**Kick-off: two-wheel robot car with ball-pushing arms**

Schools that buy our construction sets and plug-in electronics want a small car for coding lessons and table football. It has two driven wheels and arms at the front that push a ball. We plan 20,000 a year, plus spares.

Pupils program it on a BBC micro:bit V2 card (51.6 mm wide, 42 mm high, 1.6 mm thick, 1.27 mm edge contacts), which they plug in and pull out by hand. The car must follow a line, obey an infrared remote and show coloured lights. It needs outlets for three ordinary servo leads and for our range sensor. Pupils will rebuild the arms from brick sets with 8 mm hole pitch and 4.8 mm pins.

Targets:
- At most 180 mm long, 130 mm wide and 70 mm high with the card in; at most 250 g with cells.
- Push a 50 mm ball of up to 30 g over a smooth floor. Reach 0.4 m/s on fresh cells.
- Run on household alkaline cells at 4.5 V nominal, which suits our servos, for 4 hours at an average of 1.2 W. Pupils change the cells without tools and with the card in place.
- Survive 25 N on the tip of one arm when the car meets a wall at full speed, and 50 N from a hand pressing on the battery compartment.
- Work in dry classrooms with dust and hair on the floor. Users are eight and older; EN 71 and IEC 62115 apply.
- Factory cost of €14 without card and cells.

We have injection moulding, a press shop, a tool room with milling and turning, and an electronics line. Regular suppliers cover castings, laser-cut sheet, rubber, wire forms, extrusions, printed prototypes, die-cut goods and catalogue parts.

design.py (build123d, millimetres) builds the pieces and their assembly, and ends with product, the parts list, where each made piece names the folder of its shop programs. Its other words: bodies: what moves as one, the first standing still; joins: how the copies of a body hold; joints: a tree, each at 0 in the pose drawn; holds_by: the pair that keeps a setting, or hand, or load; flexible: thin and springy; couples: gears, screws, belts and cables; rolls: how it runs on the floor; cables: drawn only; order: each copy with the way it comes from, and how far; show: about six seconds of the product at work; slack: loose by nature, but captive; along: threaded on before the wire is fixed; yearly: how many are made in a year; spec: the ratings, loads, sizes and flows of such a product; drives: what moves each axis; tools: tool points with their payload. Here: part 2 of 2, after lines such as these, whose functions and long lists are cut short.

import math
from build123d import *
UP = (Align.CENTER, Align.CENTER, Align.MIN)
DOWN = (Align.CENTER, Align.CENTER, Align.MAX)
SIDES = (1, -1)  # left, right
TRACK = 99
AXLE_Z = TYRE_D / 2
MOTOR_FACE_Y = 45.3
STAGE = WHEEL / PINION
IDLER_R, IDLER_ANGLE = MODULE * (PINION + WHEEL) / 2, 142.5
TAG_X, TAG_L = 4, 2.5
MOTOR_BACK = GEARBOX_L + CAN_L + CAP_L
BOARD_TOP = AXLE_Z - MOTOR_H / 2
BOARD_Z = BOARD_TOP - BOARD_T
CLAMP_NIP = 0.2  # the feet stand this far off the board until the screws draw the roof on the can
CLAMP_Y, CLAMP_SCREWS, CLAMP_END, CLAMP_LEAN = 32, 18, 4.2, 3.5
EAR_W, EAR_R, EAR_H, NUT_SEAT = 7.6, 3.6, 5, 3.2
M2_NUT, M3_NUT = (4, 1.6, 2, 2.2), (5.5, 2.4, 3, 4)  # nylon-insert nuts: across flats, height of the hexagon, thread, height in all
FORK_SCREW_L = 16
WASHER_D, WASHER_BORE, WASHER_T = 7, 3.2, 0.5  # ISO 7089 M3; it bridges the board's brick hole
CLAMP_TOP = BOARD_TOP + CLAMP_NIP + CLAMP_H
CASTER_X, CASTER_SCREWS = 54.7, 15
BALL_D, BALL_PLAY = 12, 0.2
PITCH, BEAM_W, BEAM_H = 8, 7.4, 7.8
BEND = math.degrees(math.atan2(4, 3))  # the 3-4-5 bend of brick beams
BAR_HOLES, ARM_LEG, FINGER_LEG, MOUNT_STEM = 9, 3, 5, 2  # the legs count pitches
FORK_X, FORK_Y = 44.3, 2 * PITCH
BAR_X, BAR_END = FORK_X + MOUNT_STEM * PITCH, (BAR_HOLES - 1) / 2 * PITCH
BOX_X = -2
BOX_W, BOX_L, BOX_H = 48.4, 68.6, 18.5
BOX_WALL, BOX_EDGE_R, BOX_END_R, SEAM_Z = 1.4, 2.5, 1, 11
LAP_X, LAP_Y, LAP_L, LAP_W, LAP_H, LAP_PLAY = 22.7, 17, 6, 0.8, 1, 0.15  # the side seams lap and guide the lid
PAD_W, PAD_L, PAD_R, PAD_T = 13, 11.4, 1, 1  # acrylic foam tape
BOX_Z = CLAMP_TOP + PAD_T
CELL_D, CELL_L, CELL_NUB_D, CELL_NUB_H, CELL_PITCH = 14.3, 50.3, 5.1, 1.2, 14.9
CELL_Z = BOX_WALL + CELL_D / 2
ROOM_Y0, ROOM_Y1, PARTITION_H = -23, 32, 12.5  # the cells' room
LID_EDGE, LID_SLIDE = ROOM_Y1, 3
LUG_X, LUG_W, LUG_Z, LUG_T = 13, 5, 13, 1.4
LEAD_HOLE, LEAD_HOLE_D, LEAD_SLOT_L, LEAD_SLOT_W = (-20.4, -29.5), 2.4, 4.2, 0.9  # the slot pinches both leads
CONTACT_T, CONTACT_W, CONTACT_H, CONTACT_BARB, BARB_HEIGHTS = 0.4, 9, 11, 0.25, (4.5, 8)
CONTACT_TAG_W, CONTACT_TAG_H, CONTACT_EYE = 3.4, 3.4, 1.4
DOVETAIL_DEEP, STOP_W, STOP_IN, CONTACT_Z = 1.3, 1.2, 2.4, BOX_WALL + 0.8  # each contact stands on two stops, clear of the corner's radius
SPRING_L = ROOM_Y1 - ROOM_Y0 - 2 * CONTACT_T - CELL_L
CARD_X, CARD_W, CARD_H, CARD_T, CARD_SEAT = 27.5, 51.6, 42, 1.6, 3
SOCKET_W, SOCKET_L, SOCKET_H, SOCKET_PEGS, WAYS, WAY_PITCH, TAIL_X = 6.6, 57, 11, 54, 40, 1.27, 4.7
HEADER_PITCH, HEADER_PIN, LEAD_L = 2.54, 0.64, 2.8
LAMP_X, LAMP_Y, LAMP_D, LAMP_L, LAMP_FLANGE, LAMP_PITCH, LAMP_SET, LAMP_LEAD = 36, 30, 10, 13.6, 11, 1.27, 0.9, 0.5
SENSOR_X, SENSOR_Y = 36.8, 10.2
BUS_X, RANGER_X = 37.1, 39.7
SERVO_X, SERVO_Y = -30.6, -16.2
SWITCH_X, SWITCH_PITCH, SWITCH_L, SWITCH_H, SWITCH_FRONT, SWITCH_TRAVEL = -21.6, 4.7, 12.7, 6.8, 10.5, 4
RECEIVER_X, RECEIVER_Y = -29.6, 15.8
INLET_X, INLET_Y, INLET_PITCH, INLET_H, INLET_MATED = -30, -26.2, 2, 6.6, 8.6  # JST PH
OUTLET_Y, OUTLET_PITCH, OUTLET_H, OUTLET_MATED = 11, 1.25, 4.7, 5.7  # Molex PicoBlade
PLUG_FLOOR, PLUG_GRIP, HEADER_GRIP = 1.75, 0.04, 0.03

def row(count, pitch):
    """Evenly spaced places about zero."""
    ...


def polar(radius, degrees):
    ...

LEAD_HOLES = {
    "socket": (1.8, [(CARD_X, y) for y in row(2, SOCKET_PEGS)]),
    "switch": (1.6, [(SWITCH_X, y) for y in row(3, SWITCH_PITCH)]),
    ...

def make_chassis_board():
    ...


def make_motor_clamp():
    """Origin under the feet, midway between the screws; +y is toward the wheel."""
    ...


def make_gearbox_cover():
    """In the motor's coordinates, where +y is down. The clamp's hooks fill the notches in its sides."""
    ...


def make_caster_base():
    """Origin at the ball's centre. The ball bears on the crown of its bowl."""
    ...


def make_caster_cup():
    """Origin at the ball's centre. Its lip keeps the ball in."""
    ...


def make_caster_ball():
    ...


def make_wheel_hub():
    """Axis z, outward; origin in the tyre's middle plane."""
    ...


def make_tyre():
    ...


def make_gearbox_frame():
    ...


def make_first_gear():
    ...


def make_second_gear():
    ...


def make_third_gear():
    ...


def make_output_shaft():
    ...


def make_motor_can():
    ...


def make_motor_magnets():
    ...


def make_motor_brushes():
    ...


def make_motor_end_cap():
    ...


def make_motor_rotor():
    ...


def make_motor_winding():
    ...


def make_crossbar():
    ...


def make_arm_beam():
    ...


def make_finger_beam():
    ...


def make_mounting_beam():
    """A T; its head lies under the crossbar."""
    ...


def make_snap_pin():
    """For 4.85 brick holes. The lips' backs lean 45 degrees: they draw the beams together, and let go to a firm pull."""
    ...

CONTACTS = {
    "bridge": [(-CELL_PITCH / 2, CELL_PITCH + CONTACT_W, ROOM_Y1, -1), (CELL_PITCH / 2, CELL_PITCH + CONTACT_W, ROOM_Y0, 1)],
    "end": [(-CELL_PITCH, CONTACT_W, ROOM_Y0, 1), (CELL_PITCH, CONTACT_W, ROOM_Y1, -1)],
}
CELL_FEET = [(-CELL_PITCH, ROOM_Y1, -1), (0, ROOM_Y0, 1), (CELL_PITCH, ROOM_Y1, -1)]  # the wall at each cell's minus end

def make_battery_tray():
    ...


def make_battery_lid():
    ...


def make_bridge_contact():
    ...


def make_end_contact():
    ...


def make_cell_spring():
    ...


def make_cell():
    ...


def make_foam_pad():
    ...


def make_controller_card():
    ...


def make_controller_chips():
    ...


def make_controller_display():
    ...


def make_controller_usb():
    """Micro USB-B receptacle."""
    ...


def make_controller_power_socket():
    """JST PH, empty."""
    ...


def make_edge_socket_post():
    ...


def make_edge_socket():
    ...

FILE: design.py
def make_edge_contacts():
    x, back, top = CARD_T / 2 - 0.1, CARD_T / 2 + 0.28, SOCKET_H - 1.5
    with BuildPart() as contacts:
        with BuildSketch(*[Plane.XZ.offset(y - 0.25) for y in row(WAYS, WAY_PITCH)]):
            Polygon((back - 0.25, 0), (back, 0), (back, top), (x, top - 1.5), (back - 0.25, top - 3), align=None)  # a spring on each face of the card
            mirror(about=Plane.YZ)
            Polygon((back, 0), (TAIL_X, 0), (TAIL_X, 0.25), (back, 0.25), align=None)  # the front row has solder tails
        extrude(amount=0.5)
    return contacts.part


def make_headlight_leads():
    z, half = LAMP_FLANGE / 2, LAMP_LEAD / 2
    with BuildPart() as leads:
        with BuildSketch(*[Plane.XZ.offset(y - half) for y in row(4, LAMP_PITCH)]) as bent:
            Polygon((-half, -LEAD_L), (half, -LEAD_L), (half, z - half), (2.6, z - half), (2.6, z + half), (-half, z + half), align=None)
            fillet([v for v in bent.vertices() if v.X < 0 < v.Y], 0.6)
        extrude(amount=LAMP_LEAD)
        with BuildSketch(Plane.XY.offset(z - half)):  # the frame inside the lens: an anvil between three posts
            Polygon((2.2, 0.2), (4.4, 0.2), (5.2, -0.9), (6.6, -0.9), (6.6, 1.9), (5.2, 1.9), (4.4, 1.1), (2.2, 1.1), align=None)
            Polygon((2.2, 1.5), (4.2, 1.5), (5, 2.3), (6.6, 2.3), (6.6, 3), (2.2, 3), align=None)
            Polygon((2.2, -1.1), (4.3, -1.1), (5, -1.9), (6.6, -1.9), (6.6, -1.25), (5, -1.25), (4.2, -0.2), (2.2, -0.2), align=None)
            Polygon((2.2, -3), (6.6, -3), (6.6, -2.3), (4.8, -2.3), (4.1, -1.5), (2.2, -1.5), align=None)
        extrude(amount=LAMP_LEAD)
    return leads.part


def make_headlight_lens():
    r, z, tip = LAMP_D / 2, LAMP_FLANGE / 2, LAMP_SET + LAMP_L
    with BuildPart() as lens:
        with BuildSketch(Plane.XY.offset(z)):
            with BuildLine():
                Polyline((tip - r, r), (LAMP_SET + 2, r), (LAMP_SET + 2, z), (LAMP_SET, z), (LAMP_SET, 0), (tip, 0))
                RadiusArc((tip, 0), (tip - r, r), -r)
            make_face()
        revolve(axis=Axis((0, 0, z), (1, 0, 0)))
        add(make_headlight_leads(), mode=Mode.SUBTRACT)
    return lens.part


def make_floor_sensor():
    """Looks along +z."""
    with BuildPart() as sensor:
        Box(6.6, 5.2, 4.6, align=UP)
        chamfer(sensor.edges().filter_by(Axis.Z).group_by(Axis.Y)[-1], 0.6)
        with Locations(*[(x, 0, 4.6) for x in row(2, 3)]):
            Hole(1.25, 1)
        with Locations(*[(x, 0, 3.4) for x in row(2, 3)]):
            Sphere(1, rotation=(0, 0, 90))  # emitter and receiver
        with GridLocations(HEADER_PITCH, HEADER_PITCH, 2, 2):
            Box(0.45, 0.45, LEAD_L - 0.4, align=DOWN)
    return sensor.part


def make_remote_receiver():
    """Looks toward -x."""
    with BuildPart() as receiver:
        with Locations((-0.3, 0, 2.5)):
            Box(2.8, 5, 7, align=UP)
        fillet(receiver.edges().filter_by(Axis.Z), 0.5)
        with Locations((-1.7, 0, 6.3)):
            Sphere(2)
        with Locations(*[(0, y, -LEAD_L) for y in row(3, HEADER_PITCH)]):
            Box(0.4, 0.5, LEAD_L + 3, align=UP)
    return receiver.part


def header_pin():
    with BuildPart() as pin:
        with Locations((0, 0, -LEAD_L)):
            Box(HEADER_PIN, HEADER_PIN, LEAD_L + HEADER_PITCH + 6, align=UP)
        chamfer(pin.edges().group_by(Axis.Z)[-1], 0.15)
    return pin.part


def header_bar(count):
    with BuildPart() as bar:
        with BuildSketch():
            Rectangle(HEADER_PITCH - 0.04, count * HEADER_PITCH)
            with Locations(*[(x, y) for x in row(2, HEADER_PITCH) for y in row(count + 1, HEADER_PITCH)]):
                Rectangle(0.6, 0.6, rotation=45, mode=Mode.SUBTRACT)
            with GridLocations(0, HEADER_PITCH, 1, count):
                Rectangle(HEADER_PIN - HEADER_GRIP, HEADER_PIN - HEADER_GRIP, mode=Mode.SUBTRACT)
        extrude(amount=HEADER_PITCH)
    return bar.part


def make_servo_header():
    return header_bar(3)


def make_servo_header_pin():
    return header_pin()


def make_bus_header():
    return header_bar(4)


def make_bus_header_pin():
    return header_pin()


def make_ranger_socket():
    high = 8.5
    with BuildPart() as socket:
        Box(HEADER_PITCH - 0.04, 4 * HEADER_PITCH + 0.4, high, align=UP)
        with Locations(*[(0, y, high) for y in row(4, HEADER_PITCH)]):
            Box(1.1, 1.1, 6.5, align=DOWN, mode=Mode.SUBTRACT)
        with GridLocations(0, HEADER_PITCH, 1, 4):
            Box(0.3, HEADER_PIN, LEAD_L, align=DOWN)
    return socket.part


def make_switch_knob():
    """As it stands when off; the switch's origin is its middle pin."""
    with BuildPart() as knob:
        with Locations((-SWITCH_FRONT + 1.5, SWITCH_TRAVEL / 2, SWITCH_H / 2)):
            Box(2.1, SWITCH_L - SWITCH_TRAVEL - 0.8, SWITCH_H - 0.9)  # slider
            with Locations((-3.4, 0)):
                Box(6.8, 3.8, 3)
            with Locations(*[Location((-6.8, y), 45) for y in row(5, 0.75)]):
                Box(0.35, 0.35, 3, mode=Mode.SUBTRACT)  # serrations
    return knob.part


def make_switch_frame():
    deep, sheet = 5.2, 0.4
    with BuildPart() as frame:
        with Locations((-SWITCH_FRONT + deep / 2, 0)):
            Box(deep, SWITCH_L, SWITCH_H, align=UP)
        fillet(frame.edges().filter_by(Axis.Y).group_by(Axis.X)[0], 0.5)
        with Locations((-SWITCH_FRONT + deep / 2 + sheet, 0, sheet)):
            Box(deep, SWITCH_L - 2 * sheet, SWITCH_H - 2 * sheet, align=UP, mode=Mode.SUBTRACT)
        with Locations((-SWITCH_FRONT, 0, SWITCH_H / 2)):
            Box(2, SWITCH_TRAVEL + 3.9, 3.1, mode=Mode.SUBTRACT)
        with BuildSketch(Plane.XY.offset(SWITCH_H)):
            with Locations(*[(-SWITCH_FRONT + 3.8, y) for y in row(2, 7.4)]):
                RectangleRounded(1.6, 2.6, 0.3)
            with Locations((-SWITCH_FRONT + deep, 0)):
                SlotOverall(4.6, 1.6)
        extrude(amount=-sheet, mode=Mode.SUBTRACT)
    return frame.part


def make_switch_base():
    with BuildPart() as base:
        with Locations((-SWITCH_FRONT + 5.3, 0, SWITCH_H / 2)):
            Box(5.4, SWITCH_L - 0.8, SWITCH_H - 0.8)
        with BuildSketch(*[Plane.XZ.offset(y - 0.6) for y in row(3, SWITCH_PITCH)]):
            Polygon((-0.3, -LEAD_L), (0.3, -LEAD_L), (0.3, SWITCH_H / 2 + 0.3), (-3, SWITCH_H / 2 + 0.3), (-3, SWITCH_H / 2 - 0.3), (-0.3, SWITCH_H / 2 - 0.3), align=None)
        extrude(amount=1.2)
    return base.part


def wire_plug(pitch, width, deep, height, mated):
    """A two-way crimp housing with its polarising rib, as it sits in its socket."""
    with BuildPart() as plug:
        with Locations((0, 0, PLUG_FLOOR)):
            Box(width, deep, height - PLUG_FLOOR, align=UP)
            with Locations((0, deep / 2)):
                Box(pitch / 2, 0.8, height - PLUG_FLOOR, align=UP)
        with Locations((0, 0, height)):
            Box(width + 1, deep + 0.8, mated - height, align=UP)
        with Locations(*[(x, 0, mated) for x in row(2, pitch)]):
            Box(0.7 * pitch, 0.7 * pitch, 0.5, align=DOWN, mode=Mode.SUBTRACT)
    return plug.part


def make_battery_plug(under=0):
    return wire_plug(INLET_PITCH, 4.8 - under, 3.7, INLET_H, INLET_MATED)


def make_battery_socket():
    with BuildPart() as socket:
        Box(8, 5, INLET_H, align=UP)
        add(make_battery_plug(PLUG_GRIP), mode=Mode.SUBTRACT)
    return socket.part


def make_motor_plug(under=0):
    return wire_plug(OUTLET_PITCH, 3.1 - under, 2.4, OUTLET_H, OUTLET_MATED)


def make_motor_socket():
    with BuildPart() as socket:
        Box(4.3, 3.7, OUTLET_H, align=UP)
        Box(7.4, 2.4, 1, align=UP)  # solder nails
        add(make_motor_plug(PLUG_GRIP), mode=Mode.SUBTRACT)
    return socket.part


# ---------------------------------------------------------------- fasteners (bought)

def pan_screw(d, length, head_d, head_h):
    with BuildPart() as screw:
        Cylinder(head_d / 2, head_h, align=UP)
        fillet(screw.edges().sort_by(Axis.Z)[-1], 0.55 * head_h)
        Cylinder(d / 2, length, align=DOWN)
        chamfer(screw.edges().sort_by(Axis.Z)[0], 0.12 * d)
        with BuildSketch(Plane.XZ, Plane.YZ):  # cross recess
            Polygon((-0.12 * head_d, 0.25 * head_h), (0.12 * head_d, 0.25 * head_h), (0.32 * head_d, head_h), (-0.32 * head_d, head_h), align=None)
        extrude(amount=0.07 * head_d, both=True, mode=Mode.SUBTRACT)
    return screw.part


def lock_nut(flats, height, d, overall):
    with BuildPart() as nut:
        Cylinder(flats * 0.58, height, align=UP)
        chamfer(nut.edges().filter_by(GeomType.CIRCLE), flats * 0.07)
        with BuildSketch():
            RegularPolygon(flats / 2, 6, major_radius=False)
        extrude(amount=height, mode=Mode.INTERSECT)
        with Locations((0, 0, height)):
            Cone(0.475 * flats, 0.4 * flats, overall - height, align=UP)  # the collar round the nylon ring
        Hole(d / 2)
    return nut.part


def make_clamp_screw():
    return pan_screw(2, 8, 4, 1.6)


def make_caster_screw():
    return pan_screw(2, 6, 3.5, 1.4)


def make_fork_screw():
    return pan_screw(3, FORK_SCREW_L, 6, 2.4)  # DIN 7985


def make_clamp_nut():
    return lock_nut(*M2_NUT)


def make_fork_washer():
    with BuildPart() as washer:
        Cylinder(WASHER_D / 2, WASHER_T, align=UP)
        Hole(WASHER_BORE / 2)
    return washer.part


def make_fork_nut():
    return lock_nut(*M3_NUT)


# ---------------------------------------------------------------- places

def on_board(x, y, turn=0):
    return Location((x, y, BOARD_TOP), (0, 0, turn))


def on_axle(side, y):
    """On the axle of one side, z pointing outward."""
    return Rot(0, 0, 90 - 90 * side) * Location((0, y, AXLE_Z), (-90, 0, 0))


def layer(count):
    """The height of the fork's layers, counted in beams above the board."""
    return BOARD_TOP + count * BEAM_H


def along_arm(side, pitches):
    x, y = polar(pitches * PITCH, 90 - BEND)
    return BAR_X + x, side * (BAR_END + y)


MOTORS = [on_axle(s, MOTOR_FACE_Y) for s in SIDES]
WHEELS = [on_axle(s, TRACK / 2) for s in SIDES]
ON_CENTRE = [place * Rot(0, 0, IDLER_ANGLE) for place in MOTORS]
ON_IDLER = [place * Location((IDLER_R, 0, 0), (0, 0, 180)) for place in ON_CENTRE]
BOX = Pos(BOX_X, 0, BOX_Z)
CARD = Pos(CARD_X, 0, BOARD_TOP + CARD_SEAT)
CASTER = Pos(CASTER_X, 0, BALL_D / 2)
CLAMP_HOLES = [(x, s * CLAMP_Y) for s in SIDES for x in row(2, CLAMP_SCREWS)]
SERVO_ROWS = [on_board(SERVO_X, SERVO_Y + y, 90) for y in row(3, HEADER_PITCH)]
PINS = ([(BAR_X, s * k * PITCH, layer(1)) for s in SIDES for k in (2, 3)]  # arms on mounting beams
        + [(*along_arm(s, k), layer(1)) for s in SIDES for k in (1, 2)]  # arms on fingers
        + [(BAR_X, s * BAR_END, layer(2)) for s in SIDES])  # crossbar on arms


def in_box(x, y, z, way):
    """Upright against a wall of the cells' room, z pointing along way * y."""
    return BOX * Plane((x, y, z), x_dir=(-way, 0, 0), z_dir=(0, way, 0)).location


if __name__ == "__main__":
    def copies(piece, places):
        return [place * piece for place in places]

    servo_header = make_servo_header()
    assembly = Compound(children=[
        Pos(0, 0, BOARD_Z) * make_chassis_board(),  # Chassis board-1
        *copies(make_gearbox_frame(), MOTORS),  # Gearbox frame
        *copies(make_motor_can(), MOTORS),  # Motor can
        *copies(make_motor_magnets(), MOTORS),  # Motor magnets
        *copies(make_motor_end_cap(), MOTORS),  # Motor end cap
        *copies(make_motor_brushes(), MOTORS),  # Motor brushes
        *copies(make_motor_rotor(), ON_CENTRE),  # Motor rotor
        *copies(make_motor_winding(), ON_CENTRE),  # Motor winding
        *copies(make_first_gear(), ON_IDLER),  # First gear
        *copies(make_second_gear(), ON_CENTRE),  # Second gear
        *copies(make_third_gear(), ON_IDLER),  # Third gear
        *copies(make_output_shaft(), ON_CENTRE),  # Output shaft
        *copies(make_motor_clamp(), [Pos(0, 0, CLAMP_NIP) * on_board(0, s * CLAMP_Y, 90 - 90 * s) for s in SIDES]),  # Motor clamp
        *copies(make_gearbox_cover(), MOTORS),  # Gearbox cover
        *copies(make_clamp_screw(), [Location((x, y, BOARD_Z), (180, 0, 0)) for x, y in CLAMP_HOLES]),  # Clamp screw
        *copies(make_clamp_nut(), [Pos(0, 0, CLAMP_NIP + NUT_SEAT) * on_board(x, y, 30) for x, y in CLAMP_HOLES]),  # Clamp nut
        *copies(make_wheel_hub(), [place * Rot(0, 0, IDLER_ANGLE) for place in WHEELS]),  # Wheel hub
        *copies(make_tyre(), WHEELS),  # Tyre
        CASTER * make_caster_base(),  # Caster base-1
        CASTER * make_caster_cup(),  # Caster cup-1
        CASTER * make_caster_ball(),  # Caster ball-1
        *copies(make_caster_screw(), [on_board(CASTER_X, y) for y in row(2, CASTER_SCREWS)]),  # Caster screw
        *copies(make_foam_pad(), [Pos(0, s * (BOX_L / 2 - BOX_END_R - PAD_L / 2), CLAMP_TOP) for s in SIDES]),  # Foam pad
        BOX * make_battery_tray(),  # Battery tray-1
        BOX * make_battery_lid(),  # Battery lid-1
        *copies(make_bridge_contact(), [in_box(x, y, CONTACT_Z, way) for x, _, y, way in CONTACTS["bridge"]]),  # Bridge contact
        *copies(make_end_contact(), [in_box(x, y, CONTACT_Z, way) for x, _, y, way in CONTACTS["end"]]),  # End contact
        *copies(make_cell_spring(), [in_box(x, y + way * CONTACT_T, CELL_Z, way) for x, y, way in CELL_FEET]),  # Cell spring
        *copies(make_cell(), [in_box(x, y + way * (CONTACT_T + SPRING_L), CELL_Z, way) for x, y, way in CELL_FEET]),  # Cell
        *copies(make_mounting_beam(), [Pos(BAR_X, s * FORK_Y, layer(0.5)) for s in SIDES]),  # Mounting beam
        *copies(make_fork_screw(), [Pos(FORK_X, s * FORK_Y, layer(1)) for s in SIDES]),  # Fork screw
        *copies(make_fork_washer(), [Pos(FORK_X, s * FORK_Y, BOARD_Z - WASHER_T) for s in SIDES]),  # Fork washer
        *copies(make_fork_nut(), [Location((FORK_X, s * FORK_Y, BOARD_Z - WASHER_T), (180, 0, 0)) for s in SIDES]),  # Fork nut
        *copies(make_finger_beam(), [Pos(*along_arm(s, ARM_LEG), layer(0.5)) * Rot(90 - 90 * s, 0, 90 - BEND) for s in SIDES]),  # Finger beam
        *copies(make_arm_beam(), [Location((BAR_X, s * BAR_END, layer(1.5)), (0, 0, turn)) for s, turn in zip(SIDES, (-90 - BEND, -90))]),  # Arm beam
        Pos(BAR_X, 0, layer(2.5)) * make_crossbar(),  # Crossbar-1
        *copies(make_snap_pin(), [Pos(*at) for at in PINS]),  # Snap pin
        on_board(CARD_X, 0) * make_edge_socket(),  # Edge socket-1
        on_board(CARD_X, 0) * make_edge_contacts(),  # Edge contacts-1
        *copies(make_edge_socket_post(), [on_board(*at) for at in LEAD_HOLES["socket"][1]]),  # Edge socket post
        CARD * make_controller_card(),  # Controller card-1
        CARD * make_controller_chips(),  # Controller chips-1
        CARD * make_controller_display(),  # Controller display-1
        CARD * make_controller_usb(),  # Controller USB socket-1
        CARD * make_controller_power_socket(),  # Controller power socket-1
        *copies(make_headlight_lens(), [on_board(LAMP_X, s * LAMP_Y) for s in SIDES]),  # Headlight lens
        *copies(make_headlight_leads(), [on_board(LAMP_X, s * LAMP_Y) for s in SIDES]),  # Headlight leads
        *copies(make_floor_sensor(), [Location((SENSOR_X, s * SENSOR_Y, BOARD_Z), (180, 0, 0)) for s in SIDES]),  # Floor sensor
        on_board(RECEIVER_X, RECEIVER_Y) * make_remote_receiver(),  # Remote receiver-1
        SERVO_ROWS[0] * servo_header,  # Servo ground header-1
        SERVO_ROWS[1] * servo_header,  # Servo supply header-1
        SERVO_ROWS[2] * servo_header,  # Servo signal header-1
        *copies(make_servo_header_pin(), [on_board(*at) for at in LEAD_HOLES["servo"][1]]),  # Servo header pin
        on_board(BUS_X, 0) * make_bus_header(),  # Bus header-1
        *copies(make_bus_header_pin(), [on_board(*at) for at in LEAD_HOLES["bus"][1]]),  # Bus header pin
        on_board(RANGER_X, 0) * make_ranger_socket(),  # Ranger socket-1
        on_board(SWITCH_X, 0) * make_switch_base(),  # Switch base-1
        on_board(SWITCH_X, 0) * make_switch_frame(),  # Switch frame-1
        on_board(SWITCH_X, 0) * make_switch_knob(),  # Switch knob-1
        on_board(INLET_X, INLET_Y) * make_battery_socket(),  # Battery socket-1
        on_board(INLET_X, INLET_Y) * make_battery_plug(),  # Battery plug-1
        *copies(make_motor_socket(), [on_board(0, s * OUTLET_Y, 90 - 90 * s) for s in SIDES]),  # Motor socket
        *copies(make_motor_plug(), [on_board(0, s * OUTLET_Y, 90 - 90 * s) for s in SIDES]),  # Motor plug
    ])


def made(folder, material, finish):
    return {"folder": folder, "material": material, "finish": finish}


def bought(name, material, finish, grams):
    return {"bought": name, "material": material, "finish": finish, "grams": grams}


def both(*names):
    return [f"{name}-{k}" for name in names for k in (1, 2)]


def lead(d, colour, *way):
    return {"d": d, "finish": f"{colour} plastic", "through": [["chassis", list(at), list(heading)] for at, heading in way]}


GEAR_MOTOR = "N20 brushed DC gear motor with 50:1 spur gearbox, 6 V, 300 rpm, 0.4 A stalled"
CONTROLLER = "BBC micro:bit V2 controller module, 3.3 V"
EDGE_SOCKET = "card edge connector for micro:bit, 2 x 40 way, 1.27 mm pitch, upright, with two solder posts"
HEADLIGHT = "RGB LED 10 mm, clear, common anode, 20 mA"
SWITCH = "slide switch SPDT, 12.7 x 6.8, 4 mm travel, right angle, 3 A"
SERVO_HEADER = "pin header 3x3, 2.54 mm pitch, straight, with a black, a red and a blue row"
BUS_HEADER = "pin header 1x4, 2.54 mm pitch, straight, black"
SERVO_BARS = [f"Servo {name} header-1" for name in ("ground", "supply", "signal")]
SERVO_PINS, BUS_PINS = [f"Servo header pin-{k}" for k in range(1, 10)], [f"Bus header pin-{k}" for k in range(1, 5)]
MOTOR_PARTS = ["Gearbox frame", "Motor can", "Motor magnets", "Motor end cap", "Motor brushes", "Motor rotor", "Motor winding", "First gear", "Second gear", "Third gear", "Output shaft"]
# Each drive, from the wheel back to the rotor: body, its pieces, its places
TRAIN = [("wheel", ["Output shaft", "Wheel hub", "Tyre"], WHEELS), ("third gear", ["Third gear"], ON_IDLER), ("second gear", ["Second gear"], ON_CENTRE),
         ("first gear", ["First gear"], ON_IDLER), ("rotor", ["Motor rotor", "Motor winding"], ON_CENTRE)]
HANDS = (("left", 1), ("right", 2))
PIN_JOINS = ([("Mounting beam", "Arm beam", k) for k in (1, 1, 2, 2)] + [("Finger beam", "Arm beam", k) for k in (1, 1, 2, 2)])
ABOVE, BELOW = [0, 0, 1], [0, 0, -1]
FINGER_TIP = [elbow + leg for elbow, leg in zip(along_arm(1, ARM_LEG), polar(FINGER_LEG * PITCH, 90 - 2 * BEND))]
TAG_Y, TAG_Z = MOTOR_FACE_Y - MOTOR_BACK - TAG_L + 0.7, AXLE_Z + 0.8
EYE_Z = BOX_Z + CONTACT_Z + CONTACT_H + CONTACT_TAG_H / 2
EXIT_X, EXIT_Y, EXIT_PITCH = BOX_X + LEAD_HOLE[0] + LEAD_SLOT_L - 0.6, LEAD_HOLE[1], 1.3
INLET_TOP, LOOP_R = BOARD_TOP + INLET_MATED - 0.5, 3.6  # the leads arch over the plug, with slack to pull it
GUTTER_X, GUTTER_Z = BOX_X + LAP_X - LAP_W / 2 - 0.8, BOX_Z + BOX_WALL + 0.8

product = {
    "name": "Two-wheel robot car with a ball-pushing fork",
    "yearly": 20000,
    "pieces": {
        "Chassis board": made("chassis_board", "FR4", "black"),
        "Motor clamp": made("motor_clamp", "ABS", "white plastic"),
        "Gearbox cover": made("gearbox_cover", "ABS", "white plastic"),
        "Wheel hub": made("wheel_hub", "ABS", "white plastic"),
        "Tyre": made("tyre", "rubber NR", "black rubber"),
        "Caster cup": made("caster_cup", "acetal (POM)", "#f2eee2 plastic"),
        "Caster base": made("caster_base", "acetal (POM)", "#f2eee2 plastic"),
        "Battery tray": made("battery_tray", "ABS", "black plastic"),
        "Battery lid": made("battery_lid", "ABS", "black plastic"),
        "Bridge contact": made("bridge_contact", "spring steel", "nickel"),
        "End contact": made("end_contact", "spring steel", "nickel"),
        "Cell spring": made("cell_spring", "spring steel", "nickel"),
        "Foam pad": made("foam_pad", "foam", "dark grey foam"),
        "Mounting beam": made("mounting_beam", "ABS", "black plastic"),
        "Finger beam": made("finger_beam", "ABS", "#f0e6d8 plastic"),
        "Arm beam": made("arm_beam", "ABS", "#f0e6d8 plastic"),
        "Crossbar": made("crossbar", "ABS", "#0b5fa8 plastic"),
        "Snap pin": made("snap_pin", "acetal (POM)", "black plastic"),
        "Gearbox frame": bought(GEAR_MOTOR, "brass", "brass", 2.7),
        "Motor can": bought(GEAR_MOTOR, "steel", "zinc steel", 2.4),
        "Motor magnets": bought(GEAR_MOTOR, "ferrite", "dark grey", 1.2),
        "Motor end cap": bought(GEAR_MOTOR, "PA6", "black plastic", 0.2),
        "Motor brushes": bought(GEAR_MOTOR, "phosphor bronze", "tin", 0.05),
        "Motor rotor": bought(GEAR_MOTOR, "steel", "steel", 1.2),
        "Motor winding": bought(GEAR_MOTOR, "copper", "copper", 0.6),
        "First gear": bought(GEAR_MOTOR, "steel", "steel", 0.15),
        "Second gear": bought(GEAR_MOTOR, "steel", "steel", 0.1),
        "Third gear": bought(GEAR_MOTOR, "steel", "steel", 0.1),
        "Output shaft": bought(GEAR_MOTOR, "steel", "steel", 0.85),
        "Caster ball": {"bought": f"BALL {BALL_D}", "finish": "chrome"},
        "Cell": {"bought": "CELL AA", "finish": "#b8862e paint", "material": "alkaline cell, 1.5 V, 2 Ah", "grams": 23},
        "Clamp screw": {"bought": "ISO7045 M2x8", "finish": "nickel"},
        "Clamp nut": {"bought": "ISO10511 M2", "finish": "nickel"},
        "Fork screw": {**bought(f"pan head screw DIN 7985 M3 x {FORK_SCREW_L}, cross recess", "steel", "nickel", 1.1),
                       "threads": [{"male": True, "d": 3, "pitch": 0.5, "from": [0, 0, 0], "to": [0, 0, -FORK_SCREW_L]}]},
        "Fork washer": {"bought": "ISO7089 M3", "finish": "nickel"},
        "Fork nut": {"bought": "ISO10511 M3", "finish": "nickel"},
        "Caster screw": {**bought("thread-forming pan head screw for plastics, 2 x 6", "steel", "nickel", 0.2),
                         "threads": [{"male": True, "d": 2, "pitch": -0.6, "from": [0, 0, 0], "to": [0, 0, -6]}]},
        "Edge socket": bought(EDGE_SOCKET, "PBT-GF30", "black plastic", 4.2),
        "Edge contacts": {**bought(EDGE_SOCKET, "phosphor bronze", "tin", 1.2), "flexible": True},
        "Edge socket post": bought(EDGE_SOCKET, "brass", "tin", 0.15),
        "Controller card": bought(CONTROLLER, "FR4", "#9c9a74 plastic", 6.4),
        "Controller chips": bought(CONTROLLER, "epoxy", "black plastic", 1.6),
        "Controller display": bought(CONTROLLER, "ceramic", "#cfc6b0 plastic", 0.2),
        "Controller USB socket": bought(CONTROLLER, "stainless steel", "steel", 0.3),
        "Controller power socket": bought(CONTROLLER, "PA6", "#e6d8b8 plastic", 0.4),
        "Headlight lens": bought(HEADLIGHT, "epoxy", "clear", 1.1),
        "Headlight leads": bought(HEADLIGHT, "steel, tinned", "tin", 0.15),
        "Floor sensor": bought("reflective infrared sensor ITR9909", "epoxy", "black plastic", 0.25),
        "Remote receiver": bought("infrared remote receiver TSOP38238, 38 kHz", "epoxy", "#2a2a30 plastic", 0.3),
        "Servo ground header": bought(SERVO_HEADER, "PBT-GF30", "black plastic", 0.06),
        "Servo supply header": bought(SERVO_HEADER, "PBT-GF30", "#b01c30 plastic", 0.06),
        "Servo signal header": bought(SERVO_HEADER, "PBT-GF30", "#2a62b0 plastic", 0.06),
        "Servo header pin": bought(SERVO_HEADER, "brass", "tin", 0.04),
        "Bus header": bought(BUS_HEADER, "PBT-GF30", "black plastic", 0.08),
        "Bus header pin": bought(BUS_HEADER, "brass", "tin", 0.04),
        "Ranger socket": bought("pin header, female 1x4, 2.54 mm pitch, 8.5 mm high", "PBT-GF30", "black plastic", 0.35),
        "Switch base": bought(SWITCH, "PA6", "black plastic", 0.8),
        "Switch frame": bought(SWITCH, "steel", "nickel", 0.7),
        "Switch knob": bought(SWITCH, "acetal", "black plastic", 0.25),
        "Battery socket": bought("JST PH socket B2B-PH-SM4, 2 way, 2 A", "PA6", "white plastic", 0.35),
        "Battery plug": bought("JST PH plug PHR-2 with crimp contacts, 2 A", "PA6", "white plastic", 0.15),
        "Motor socket": bought("PicoBlade socket 53398, 2 way, 1 A", "PA6", "#e6d8b8 plastic", 0.12),
        "Motor plug": bought("PicoBlade plug 51021 with crimp contacts, 2 way, 1 A", "PA6", "white plastic", 0.05),
    },
    "bodies": {
        "chassis": [],
        **{f"{hand} {body}": [f"{piece}-{k}" for piece in pieces] for hand, k in HANDS for body, pieces, _ in TRAIN},
        "caster ball": ["Caster ball-1"],
        "switch knob": ["Switch knob-1"],
    },
    # The clamp screws squeeze each motor's can on the board, and the clamp's hooks hold it along the axle.
    # The pilots place the fork; its screws are drawn to 300 N, 15 MPa on their seats, and the caster screws' heads stop the mounting beams from swivelling.
    "joins": [
        *[[copy, "Chassis board-1", "solder"] for copy in both("Edge socket post", "Headlight leads", "Floor sensor", "Motor socket") + SERVO_PINS + BUS_PINS + [
            "Edge contacts-1", "Remote receiver-1", "Ranger socket-1", "Switch base-1", "Battery socket-1"]],
        *[[pin, bar, "press"] for pin, bar in zip(SERVO_PINS + BUS_PINS, SERVO_BARS * 3 + ["Bus header-1"] * 4)],
        *[join for k in (1, 2) for join in (
            [f"Wheel hub-{k}", f"Output shaft-{k}", "press"],  # on crush ribs
            [f"Tyre-{k}", f"Wheel hub-{k}", "press"],  # stretched over the rim
            [f"Gearbox cover-{k}", f"Gearbox frame-{k}", "press"],  # on crush ribs
            [f"Motor plug-{k}", f"Motor socket-{k}", "press"],
            [f"Foam pad-{k}", f"Motor clamp-{k}", "glue"],  # self-adhesive
            [f"Foam pad-{k}", "Battery tray-1", "glue"],
            [f"Bridge contact-{k}", "Battery tray-1", "press"],  # on barbs
            [f"End contact-{k}", "Battery tray-1", "press"],
            [f"Cell spring-{k}", f"Bridge contact-{k}", "solder"],
            [f"Snap pin-{8 + k}", f"Arm beam-{k}", "snap"],
            [f"Snap pin-{8 + k}", "Crossbar-1", "snap"])],
        *[[f"Snap pin-{n}", f"{beam}-{k}", "snap"] for n, (*beams, k) in enumerate(PIN_JOINS, 1) for beam in beams],
        ["Cell spring-3", "End contact-2", "solder"],
        ["Caster cup-1", "Caster base-1", "snap"],
        ["Battery lid-1", "Battery tray-1", "snap"],
        ["Battery plug-1", "Battery socket-1", "press"],
        ["Controller card-1", "Edge contacts-1", "clamp"],  # it is plugged in, and pulls out by hand
    ],
    "joints": [
        *[{"name": f"{hand} {body}", "type": "hinge", "on": "chassis", "moves": f"{hand} {body}", "at": list(places[k - 1].position), "axis": [0, 1, 0]}
          for hand, k in HANDS for body, _, places in TRAIN],
        {"name": "caster", "type": "ball", "on": "chassis", "moves": "caster ball", "at": list(CASTER.position), "axis": [0, 0, 1], "slack": True},
        {"name": "power switch", "type": "slide", "on": "chassis", "moves": "switch knob", "at": [SWITCH_X - SWITCH_FRONT, 0, BOARD_TOP + SWITCH_H / 2], "axis": [0, -1, 0],
         "range": [0, SWITCH_TRAVEL], "holds_by": ["Switch knob-1", "Switch base-1"]},
    ],
    "couples": [{"follows": f"{hand} {fast[0]}", "drive": f"{hand} {slow[0]}", "ratio": -STAGE, "between": [f"{fast[1][0]}-{k}", f"{slow[1][0]}-{k}"]}
                for hand, k in HANDS for slow, fast in zip(TRAIN, TRAIN[1:])],
    # On three cells, less the drop in cells and bridge, the 6 V motor gives 217 rpm free and 0.027 N m at 0.25 A stalled; the tyre slips first, at about 0.017 N m.
    # There is no tail skid: the helper controller's program must ramp each start over 0.35 s to keep the nose down.
    "drives": [{"joint": f"{hand} wheel", "by": [f"Motor can-{k}", f"Motor rotor-{k}"], "rated": 0.01, "peak": 0.027, "speed": 1300} for hand, k in HANDS],
    "rolls": {"along": [1, 0, 0], "wheels": [[f"{hand} wheel", f"Tyre-{k}"] for hand, k in HANDS]},
    # The ball is not carried: the beams under this point push it along the floor
    "tools": [{"on": "Crossbar-1", "at": [BAR_X + BEAM_W / 2, 0, layer(2.5)], "payload_kg": 0.03}],

    # Rails. VBAT: three AA cells, 4.5 V, by the red and black leads to J1, then switch SW1, resettable fuse F1 (holds 1.5 A) and Q1 against reversed cells.
    # VM, 4.5 V, 1.2 A at most: bridge U1 (DRV8833C, 0.7 A a channel) and the like servo ports J5 to J7 (ground, supply, signal through 470 ohms). 3V3, 0.25 A: regulator U3, for the
    # soldered parts: helper controller U2, headlights D1 and D2, floor sensors U4 and U5, remote receiver U6, and the maker's own range sensor in J9 (T, E, V, G).
    # Zener diode D5 (5.6 V, 5 W) clamps VM when the car is pushed with its switch off and the motors feed that rail through the bridge.
    # The micro:bit in J2 gets 3.1 V, 0.07 A, from that rail through Schottky diode D4, so its USB lead feeds nothing back.
    # Left motor: U1 channel A, J3 and its two leads. Right motor: channel B, J4 and its two leads. SW1 is the stop: it cuts VM and 3V3, with or without USB.
    "cables": [
        lead(1.1, "red", ((BOX_X - CELL_PITCH, ROOM_Y0, EYE_Z), (0, -1, 0)), ((EXIT_X + 0.6, ROOM_Y0 - 4.4, EYE_Z - 1.8), (-0.2, -0.7, -0.7)),
             ((EXIT_X, EXIT_Y, EYE_Z - 8), BELOW), ((EXIT_X, EXIT_Y, BOX_Z), BELOW), ((-16.2, -32.4, BOX_Z - 5.6), (0.1, -0.85, -0.5)),
             ((-20.6, -37, BOX_Z - 6.4), (-1, 0, 0.1)), ((-26, -35.2, BOX_Z - 4.6), (-0.75, 0.4, 0.5)), ((INLET_X + INLET_PITCH / 2, INLET_Y - 2 * LOOP_R, BOX_Z), ABOVE),
             ((INLET_X + INLET_PITCH / 2, INLET_Y - LOOP_R, BOX_Z + LOOP_R), (0, 1, 0)), ((INLET_X + INLET_PITCH / 2, INLET_Y, BOX_Z), BELOW),
             ((INLET_X + INLET_PITCH / 2, INLET_Y, INLET_TOP), BELOW)),
        lead(1.1, "black", ((BOX_X + CELL_PITCH, ROOM_Y1 - CONTACT_T, EYE_Z), (0.8, -0.5, -0.3)), ((GUTTER_X, ROOM_Y1 - 2.5, BOX_Z + CELL_Z - 1), BELOW),
             ((GUTTER_X, ROOM_Y1 - 8, GUTTER_Z), (0, -1, 0)), ((GUTTER_X, ROOM_Y0 + 1, GUTTER_Z), (0, -1, 0)), ((GUTTER_X, ROOM_Y0 - 4, GUTTER_Z + 5), ABOVE),
             ((GUTTER_X - 6, -28.4, BOX_Z + SEAM_Z + 1.8), (-1, -0.2, 0)), ((BOX_X, -31.2, BOX_Z + SEAM_Z + 1.8), (-1, 0, 0)), ((BOX_X - LUG_X, EXIT_Y - 0.8, BOX_Z + SEAM_Z + 1.8), (-1, 0, 0)),
             ((EXIT_X - EXIT_PITCH, EXIT_Y - 0.5, BOX_Z + SEAM_Z - 3), BELOW), ((EXIT_X - EXIT_PITCH, EXIT_Y, BOX_Z), BELOW), ((-25, -31.4, BOX_Z - 6.4), (-0.95, -0.3, 0)),
             ((INLET_X - INLET_PITCH / 2, INLET_Y - 2 * LOOP_R, BOX_Z), ABOVE), ((INLET_X - INLET_PITCH / 2, INLET_Y - LOOP_R, BOX_Z + LOOP_R), (0, 1, 0)),
             ((INLET_X - INLET_PITCH / 2, INLET_Y, BOX_Z), BELOW), ((INLET_X - INLET_PITCH / 2, INLET_Y, INLET_TOP), BELOW)),
        *[lead(0.8, colour, ((s * pole * TAG_X, s * TAG_Y, TAG_Z), ABOVE), ((s * pole * (TAG_X + OUTLET_PITCH / 2) / 2, s * (TAG_Y + OUTLET_Y) / 2, TAG_Z + 4.3), (-0.4 * s * pole, -s, 0)),
               ((s * pole * OUTLET_PITCH / 2, s * OUTLET_Y, BOARD_TOP + OUTLET_MATED - 0.5), BELOW)) for s in SIDES for pole, colour in ((1, "red"), (-1, "black"))],
    ],
    "order": [
        {"put": ["Chassis board-1"]},
        {"put": ["Edge socket-1", "Edge contacts-1"] + both("Edge socket post"), "from": ABOVE, "travel": 15},
        {"put": both("Motor socket") + ["Battery socket-1", "Remote receiver-1", "Ranger socket-1"], "from": ABOVE, "travel": 15},
        {"put": SERVO_BARS + SERVO_PINS, "from": ABOVE, "travel": 15},
        {"put": ["Bus header-1"] + BUS_PINS, "from": ABOVE, "travel": 15},
        {"put": ["Switch base-1", "Switch frame-1", "Switch knob-1"], "from": ABOVE, "travel": 15},
        *[{"put": [f"Headlight lens-{k}", f"Headlight leads-{k}"], "from": ABOVE, "travel": 15} for k in (1, 2)],
        {"put": both("Floor sensor"), "from": BELOW, "travel": 10},
        *[step for hand, k in HANDS for step in (
            {"group": f"{hand} drive", "steps": [{"put": [f"Motor clamp-{k}"]}, {"put": [f"{part}-{k}" for part in MOTOR_PARTS], "from": BELOW, "travel": 15}]},
            {"put": [f"@{hand} drive"], "from": ABOVE, "travel": 20})],
        {"put": [f"Clamp nut-{k}" for k in range(1, 5)], "from": ABOVE, "travel": 15},
        {"put": [f"Clamp screw-{k}" for k in range(1, 5)], "from": BELOW, "travel": 12},
        {"put": both("Motor plug"), "from": ABOVE, "travel": 12},
        {"group": "caster", "steps": [{"put": ["Caster cup-1"]}, {"put": ["Caster ball-1"], "from": ABOVE, "travel": 20}, {"put": ["Caster base-1"], "from": ABOVE, "travel": 15}]},
        {"put": ["@caster"], "from": BELOW, "travel": 15},
        {"put": both("Caster screw"), "from": ABOVE, "travel": 15},
        *[step for s, (hand, k) in zip(SIDES, HANDS) for step in (
            {"put": [f"Gearbox cover-{k}"], "from": [0, s, 0], "travel": 22},
            {"group": f"{hand} wheel", "steps": [{"put": [f"Wheel hub-{k}"]}, {"put": [f"Tyre-{k}"], "from": [0, s, 0], "travel": 22}]},
            {"put": [f"@{hand} wheel"], "from": [0, s, 0], "travel": 22})],
        *[step for name, spring, way in (("Bridge contact-1", 1, -1), ("Bridge contact-2", 2, 1), ("End contact-2", 3, -1)) for step in (
            {"group": f"sprung contact {spring}", "steps": [{"put": [name]}, {"put": [f"Cell spring-{spring}"], "from": [0, way, 0], "travel": 8}]},)],
        {"group": "battery box", "steps": [{"put": ["Battery tray-1"]}, {"put": ["End contact-1"], "from": ABOVE, "travel": 20},
                                           *[{"put": [f"@sprung contact {k}"], "from": ABOVE, "travel": 20} for k in (1, 2, 3)]]},
        {"put": both("Foam pad"), "from": ABOVE, "travel": 20},
        {"put": ["@battery box"], "from": ABOVE, "travel": 25},
        {"put": ["Battery plug-1"], "from": ABOVE, "travel": 8},
        *[step for hand, k in HANDS for step in (
            {"group": f"{hand} arm", "steps": [{"put": [f"Finger beam-{k}"]}, {"put": [f"Snap pin-{3 + 2 * k}", f"Snap pin-{4 + 2 * k}"], "from": ABOVE, "travel": 15},
                                               {"put": [f"Arm beam-{k}"], "from": ABOVE, "travel": 15}]},
            {"group": f"{hand} prong", "steps": [{"put": [f"Mounting beam-{k}"]}, {"put": [f"Snap pin-{2 * k - 1}", f"Snap pin-{2 * k}"], "from": ABOVE, "travel": 15},
                                                 {"put": [f"@{hand} arm"], "from": ABOVE, "travel": 25}, {"put": [f"Snap pin-{8 + k}"], "from": ABOVE, "travel": 15}]})],
        {"group": "fork", "steps": [{"put": ["Crossbar-1"]}, *[{"put": [f"@{hand} prong"], "from": BELOW, "travel": 15} for hand, _ in HANDS]]},
        {"put": ["@fork"], "from": ABOVE, "travel": 25},
        {"put": both("Fork screw"), "from": ABOVE, "travel": 20},
        {"put": both("Fork washer"), "from": BELOW, "travel": 15},
        {"put": both("Fork nut"), "from": BELOW, "travel": 15},
        {"put": ["Cell-1", "Cell-2", "Cell-3"], "from": ABOVE, "travel": 25},
        {"put": ["Battery lid-1"], "path": [[0, -LID_SLIDE, 0], [0, 0, 6], [-2, 0, 0], [0, 0, 20]]},  # this way it also passes a fitted controller
        {"put": [f"Controller {part}-1" for part in ("card", "chips", "display", "USB socket", "power socket")], "from": ABOVE, "travel": 40},
    ],
    "show": [
        {"move": {"power switch": SWITCH_TRAVEL}, "seconds": 0.5},
        {"light": True, "seconds": 0.5},
        {"move": {"roll": 120}, "seconds": 1.8},
        {"move": {"roll": 40}, "seconds": 1.2},
        {"move": {"roll": 220}, "seconds": 0.8},
        {"move": {"roll": 0}, "seconds": 1.6},
    ],
    "spec": {
        "grams": 220, "size": [159, 117, 62.5], "volts": 4.5, "watts": 1.2, "run_hours": 4, "use": "toy",
        "loads": [{"on": "Battery lid-1", "newtons": 50, "way": BELOW, "at": [BOX_X, 0, BOX_Z + BOX_H]},  # a hand on the box
                  {"on": "Finger beam-1", "newtons": 25, "way": [-1, 0, 0], "at": [*FINGER_TIP, layer(0.5)]}],  # a wall, at full speed
    },
}
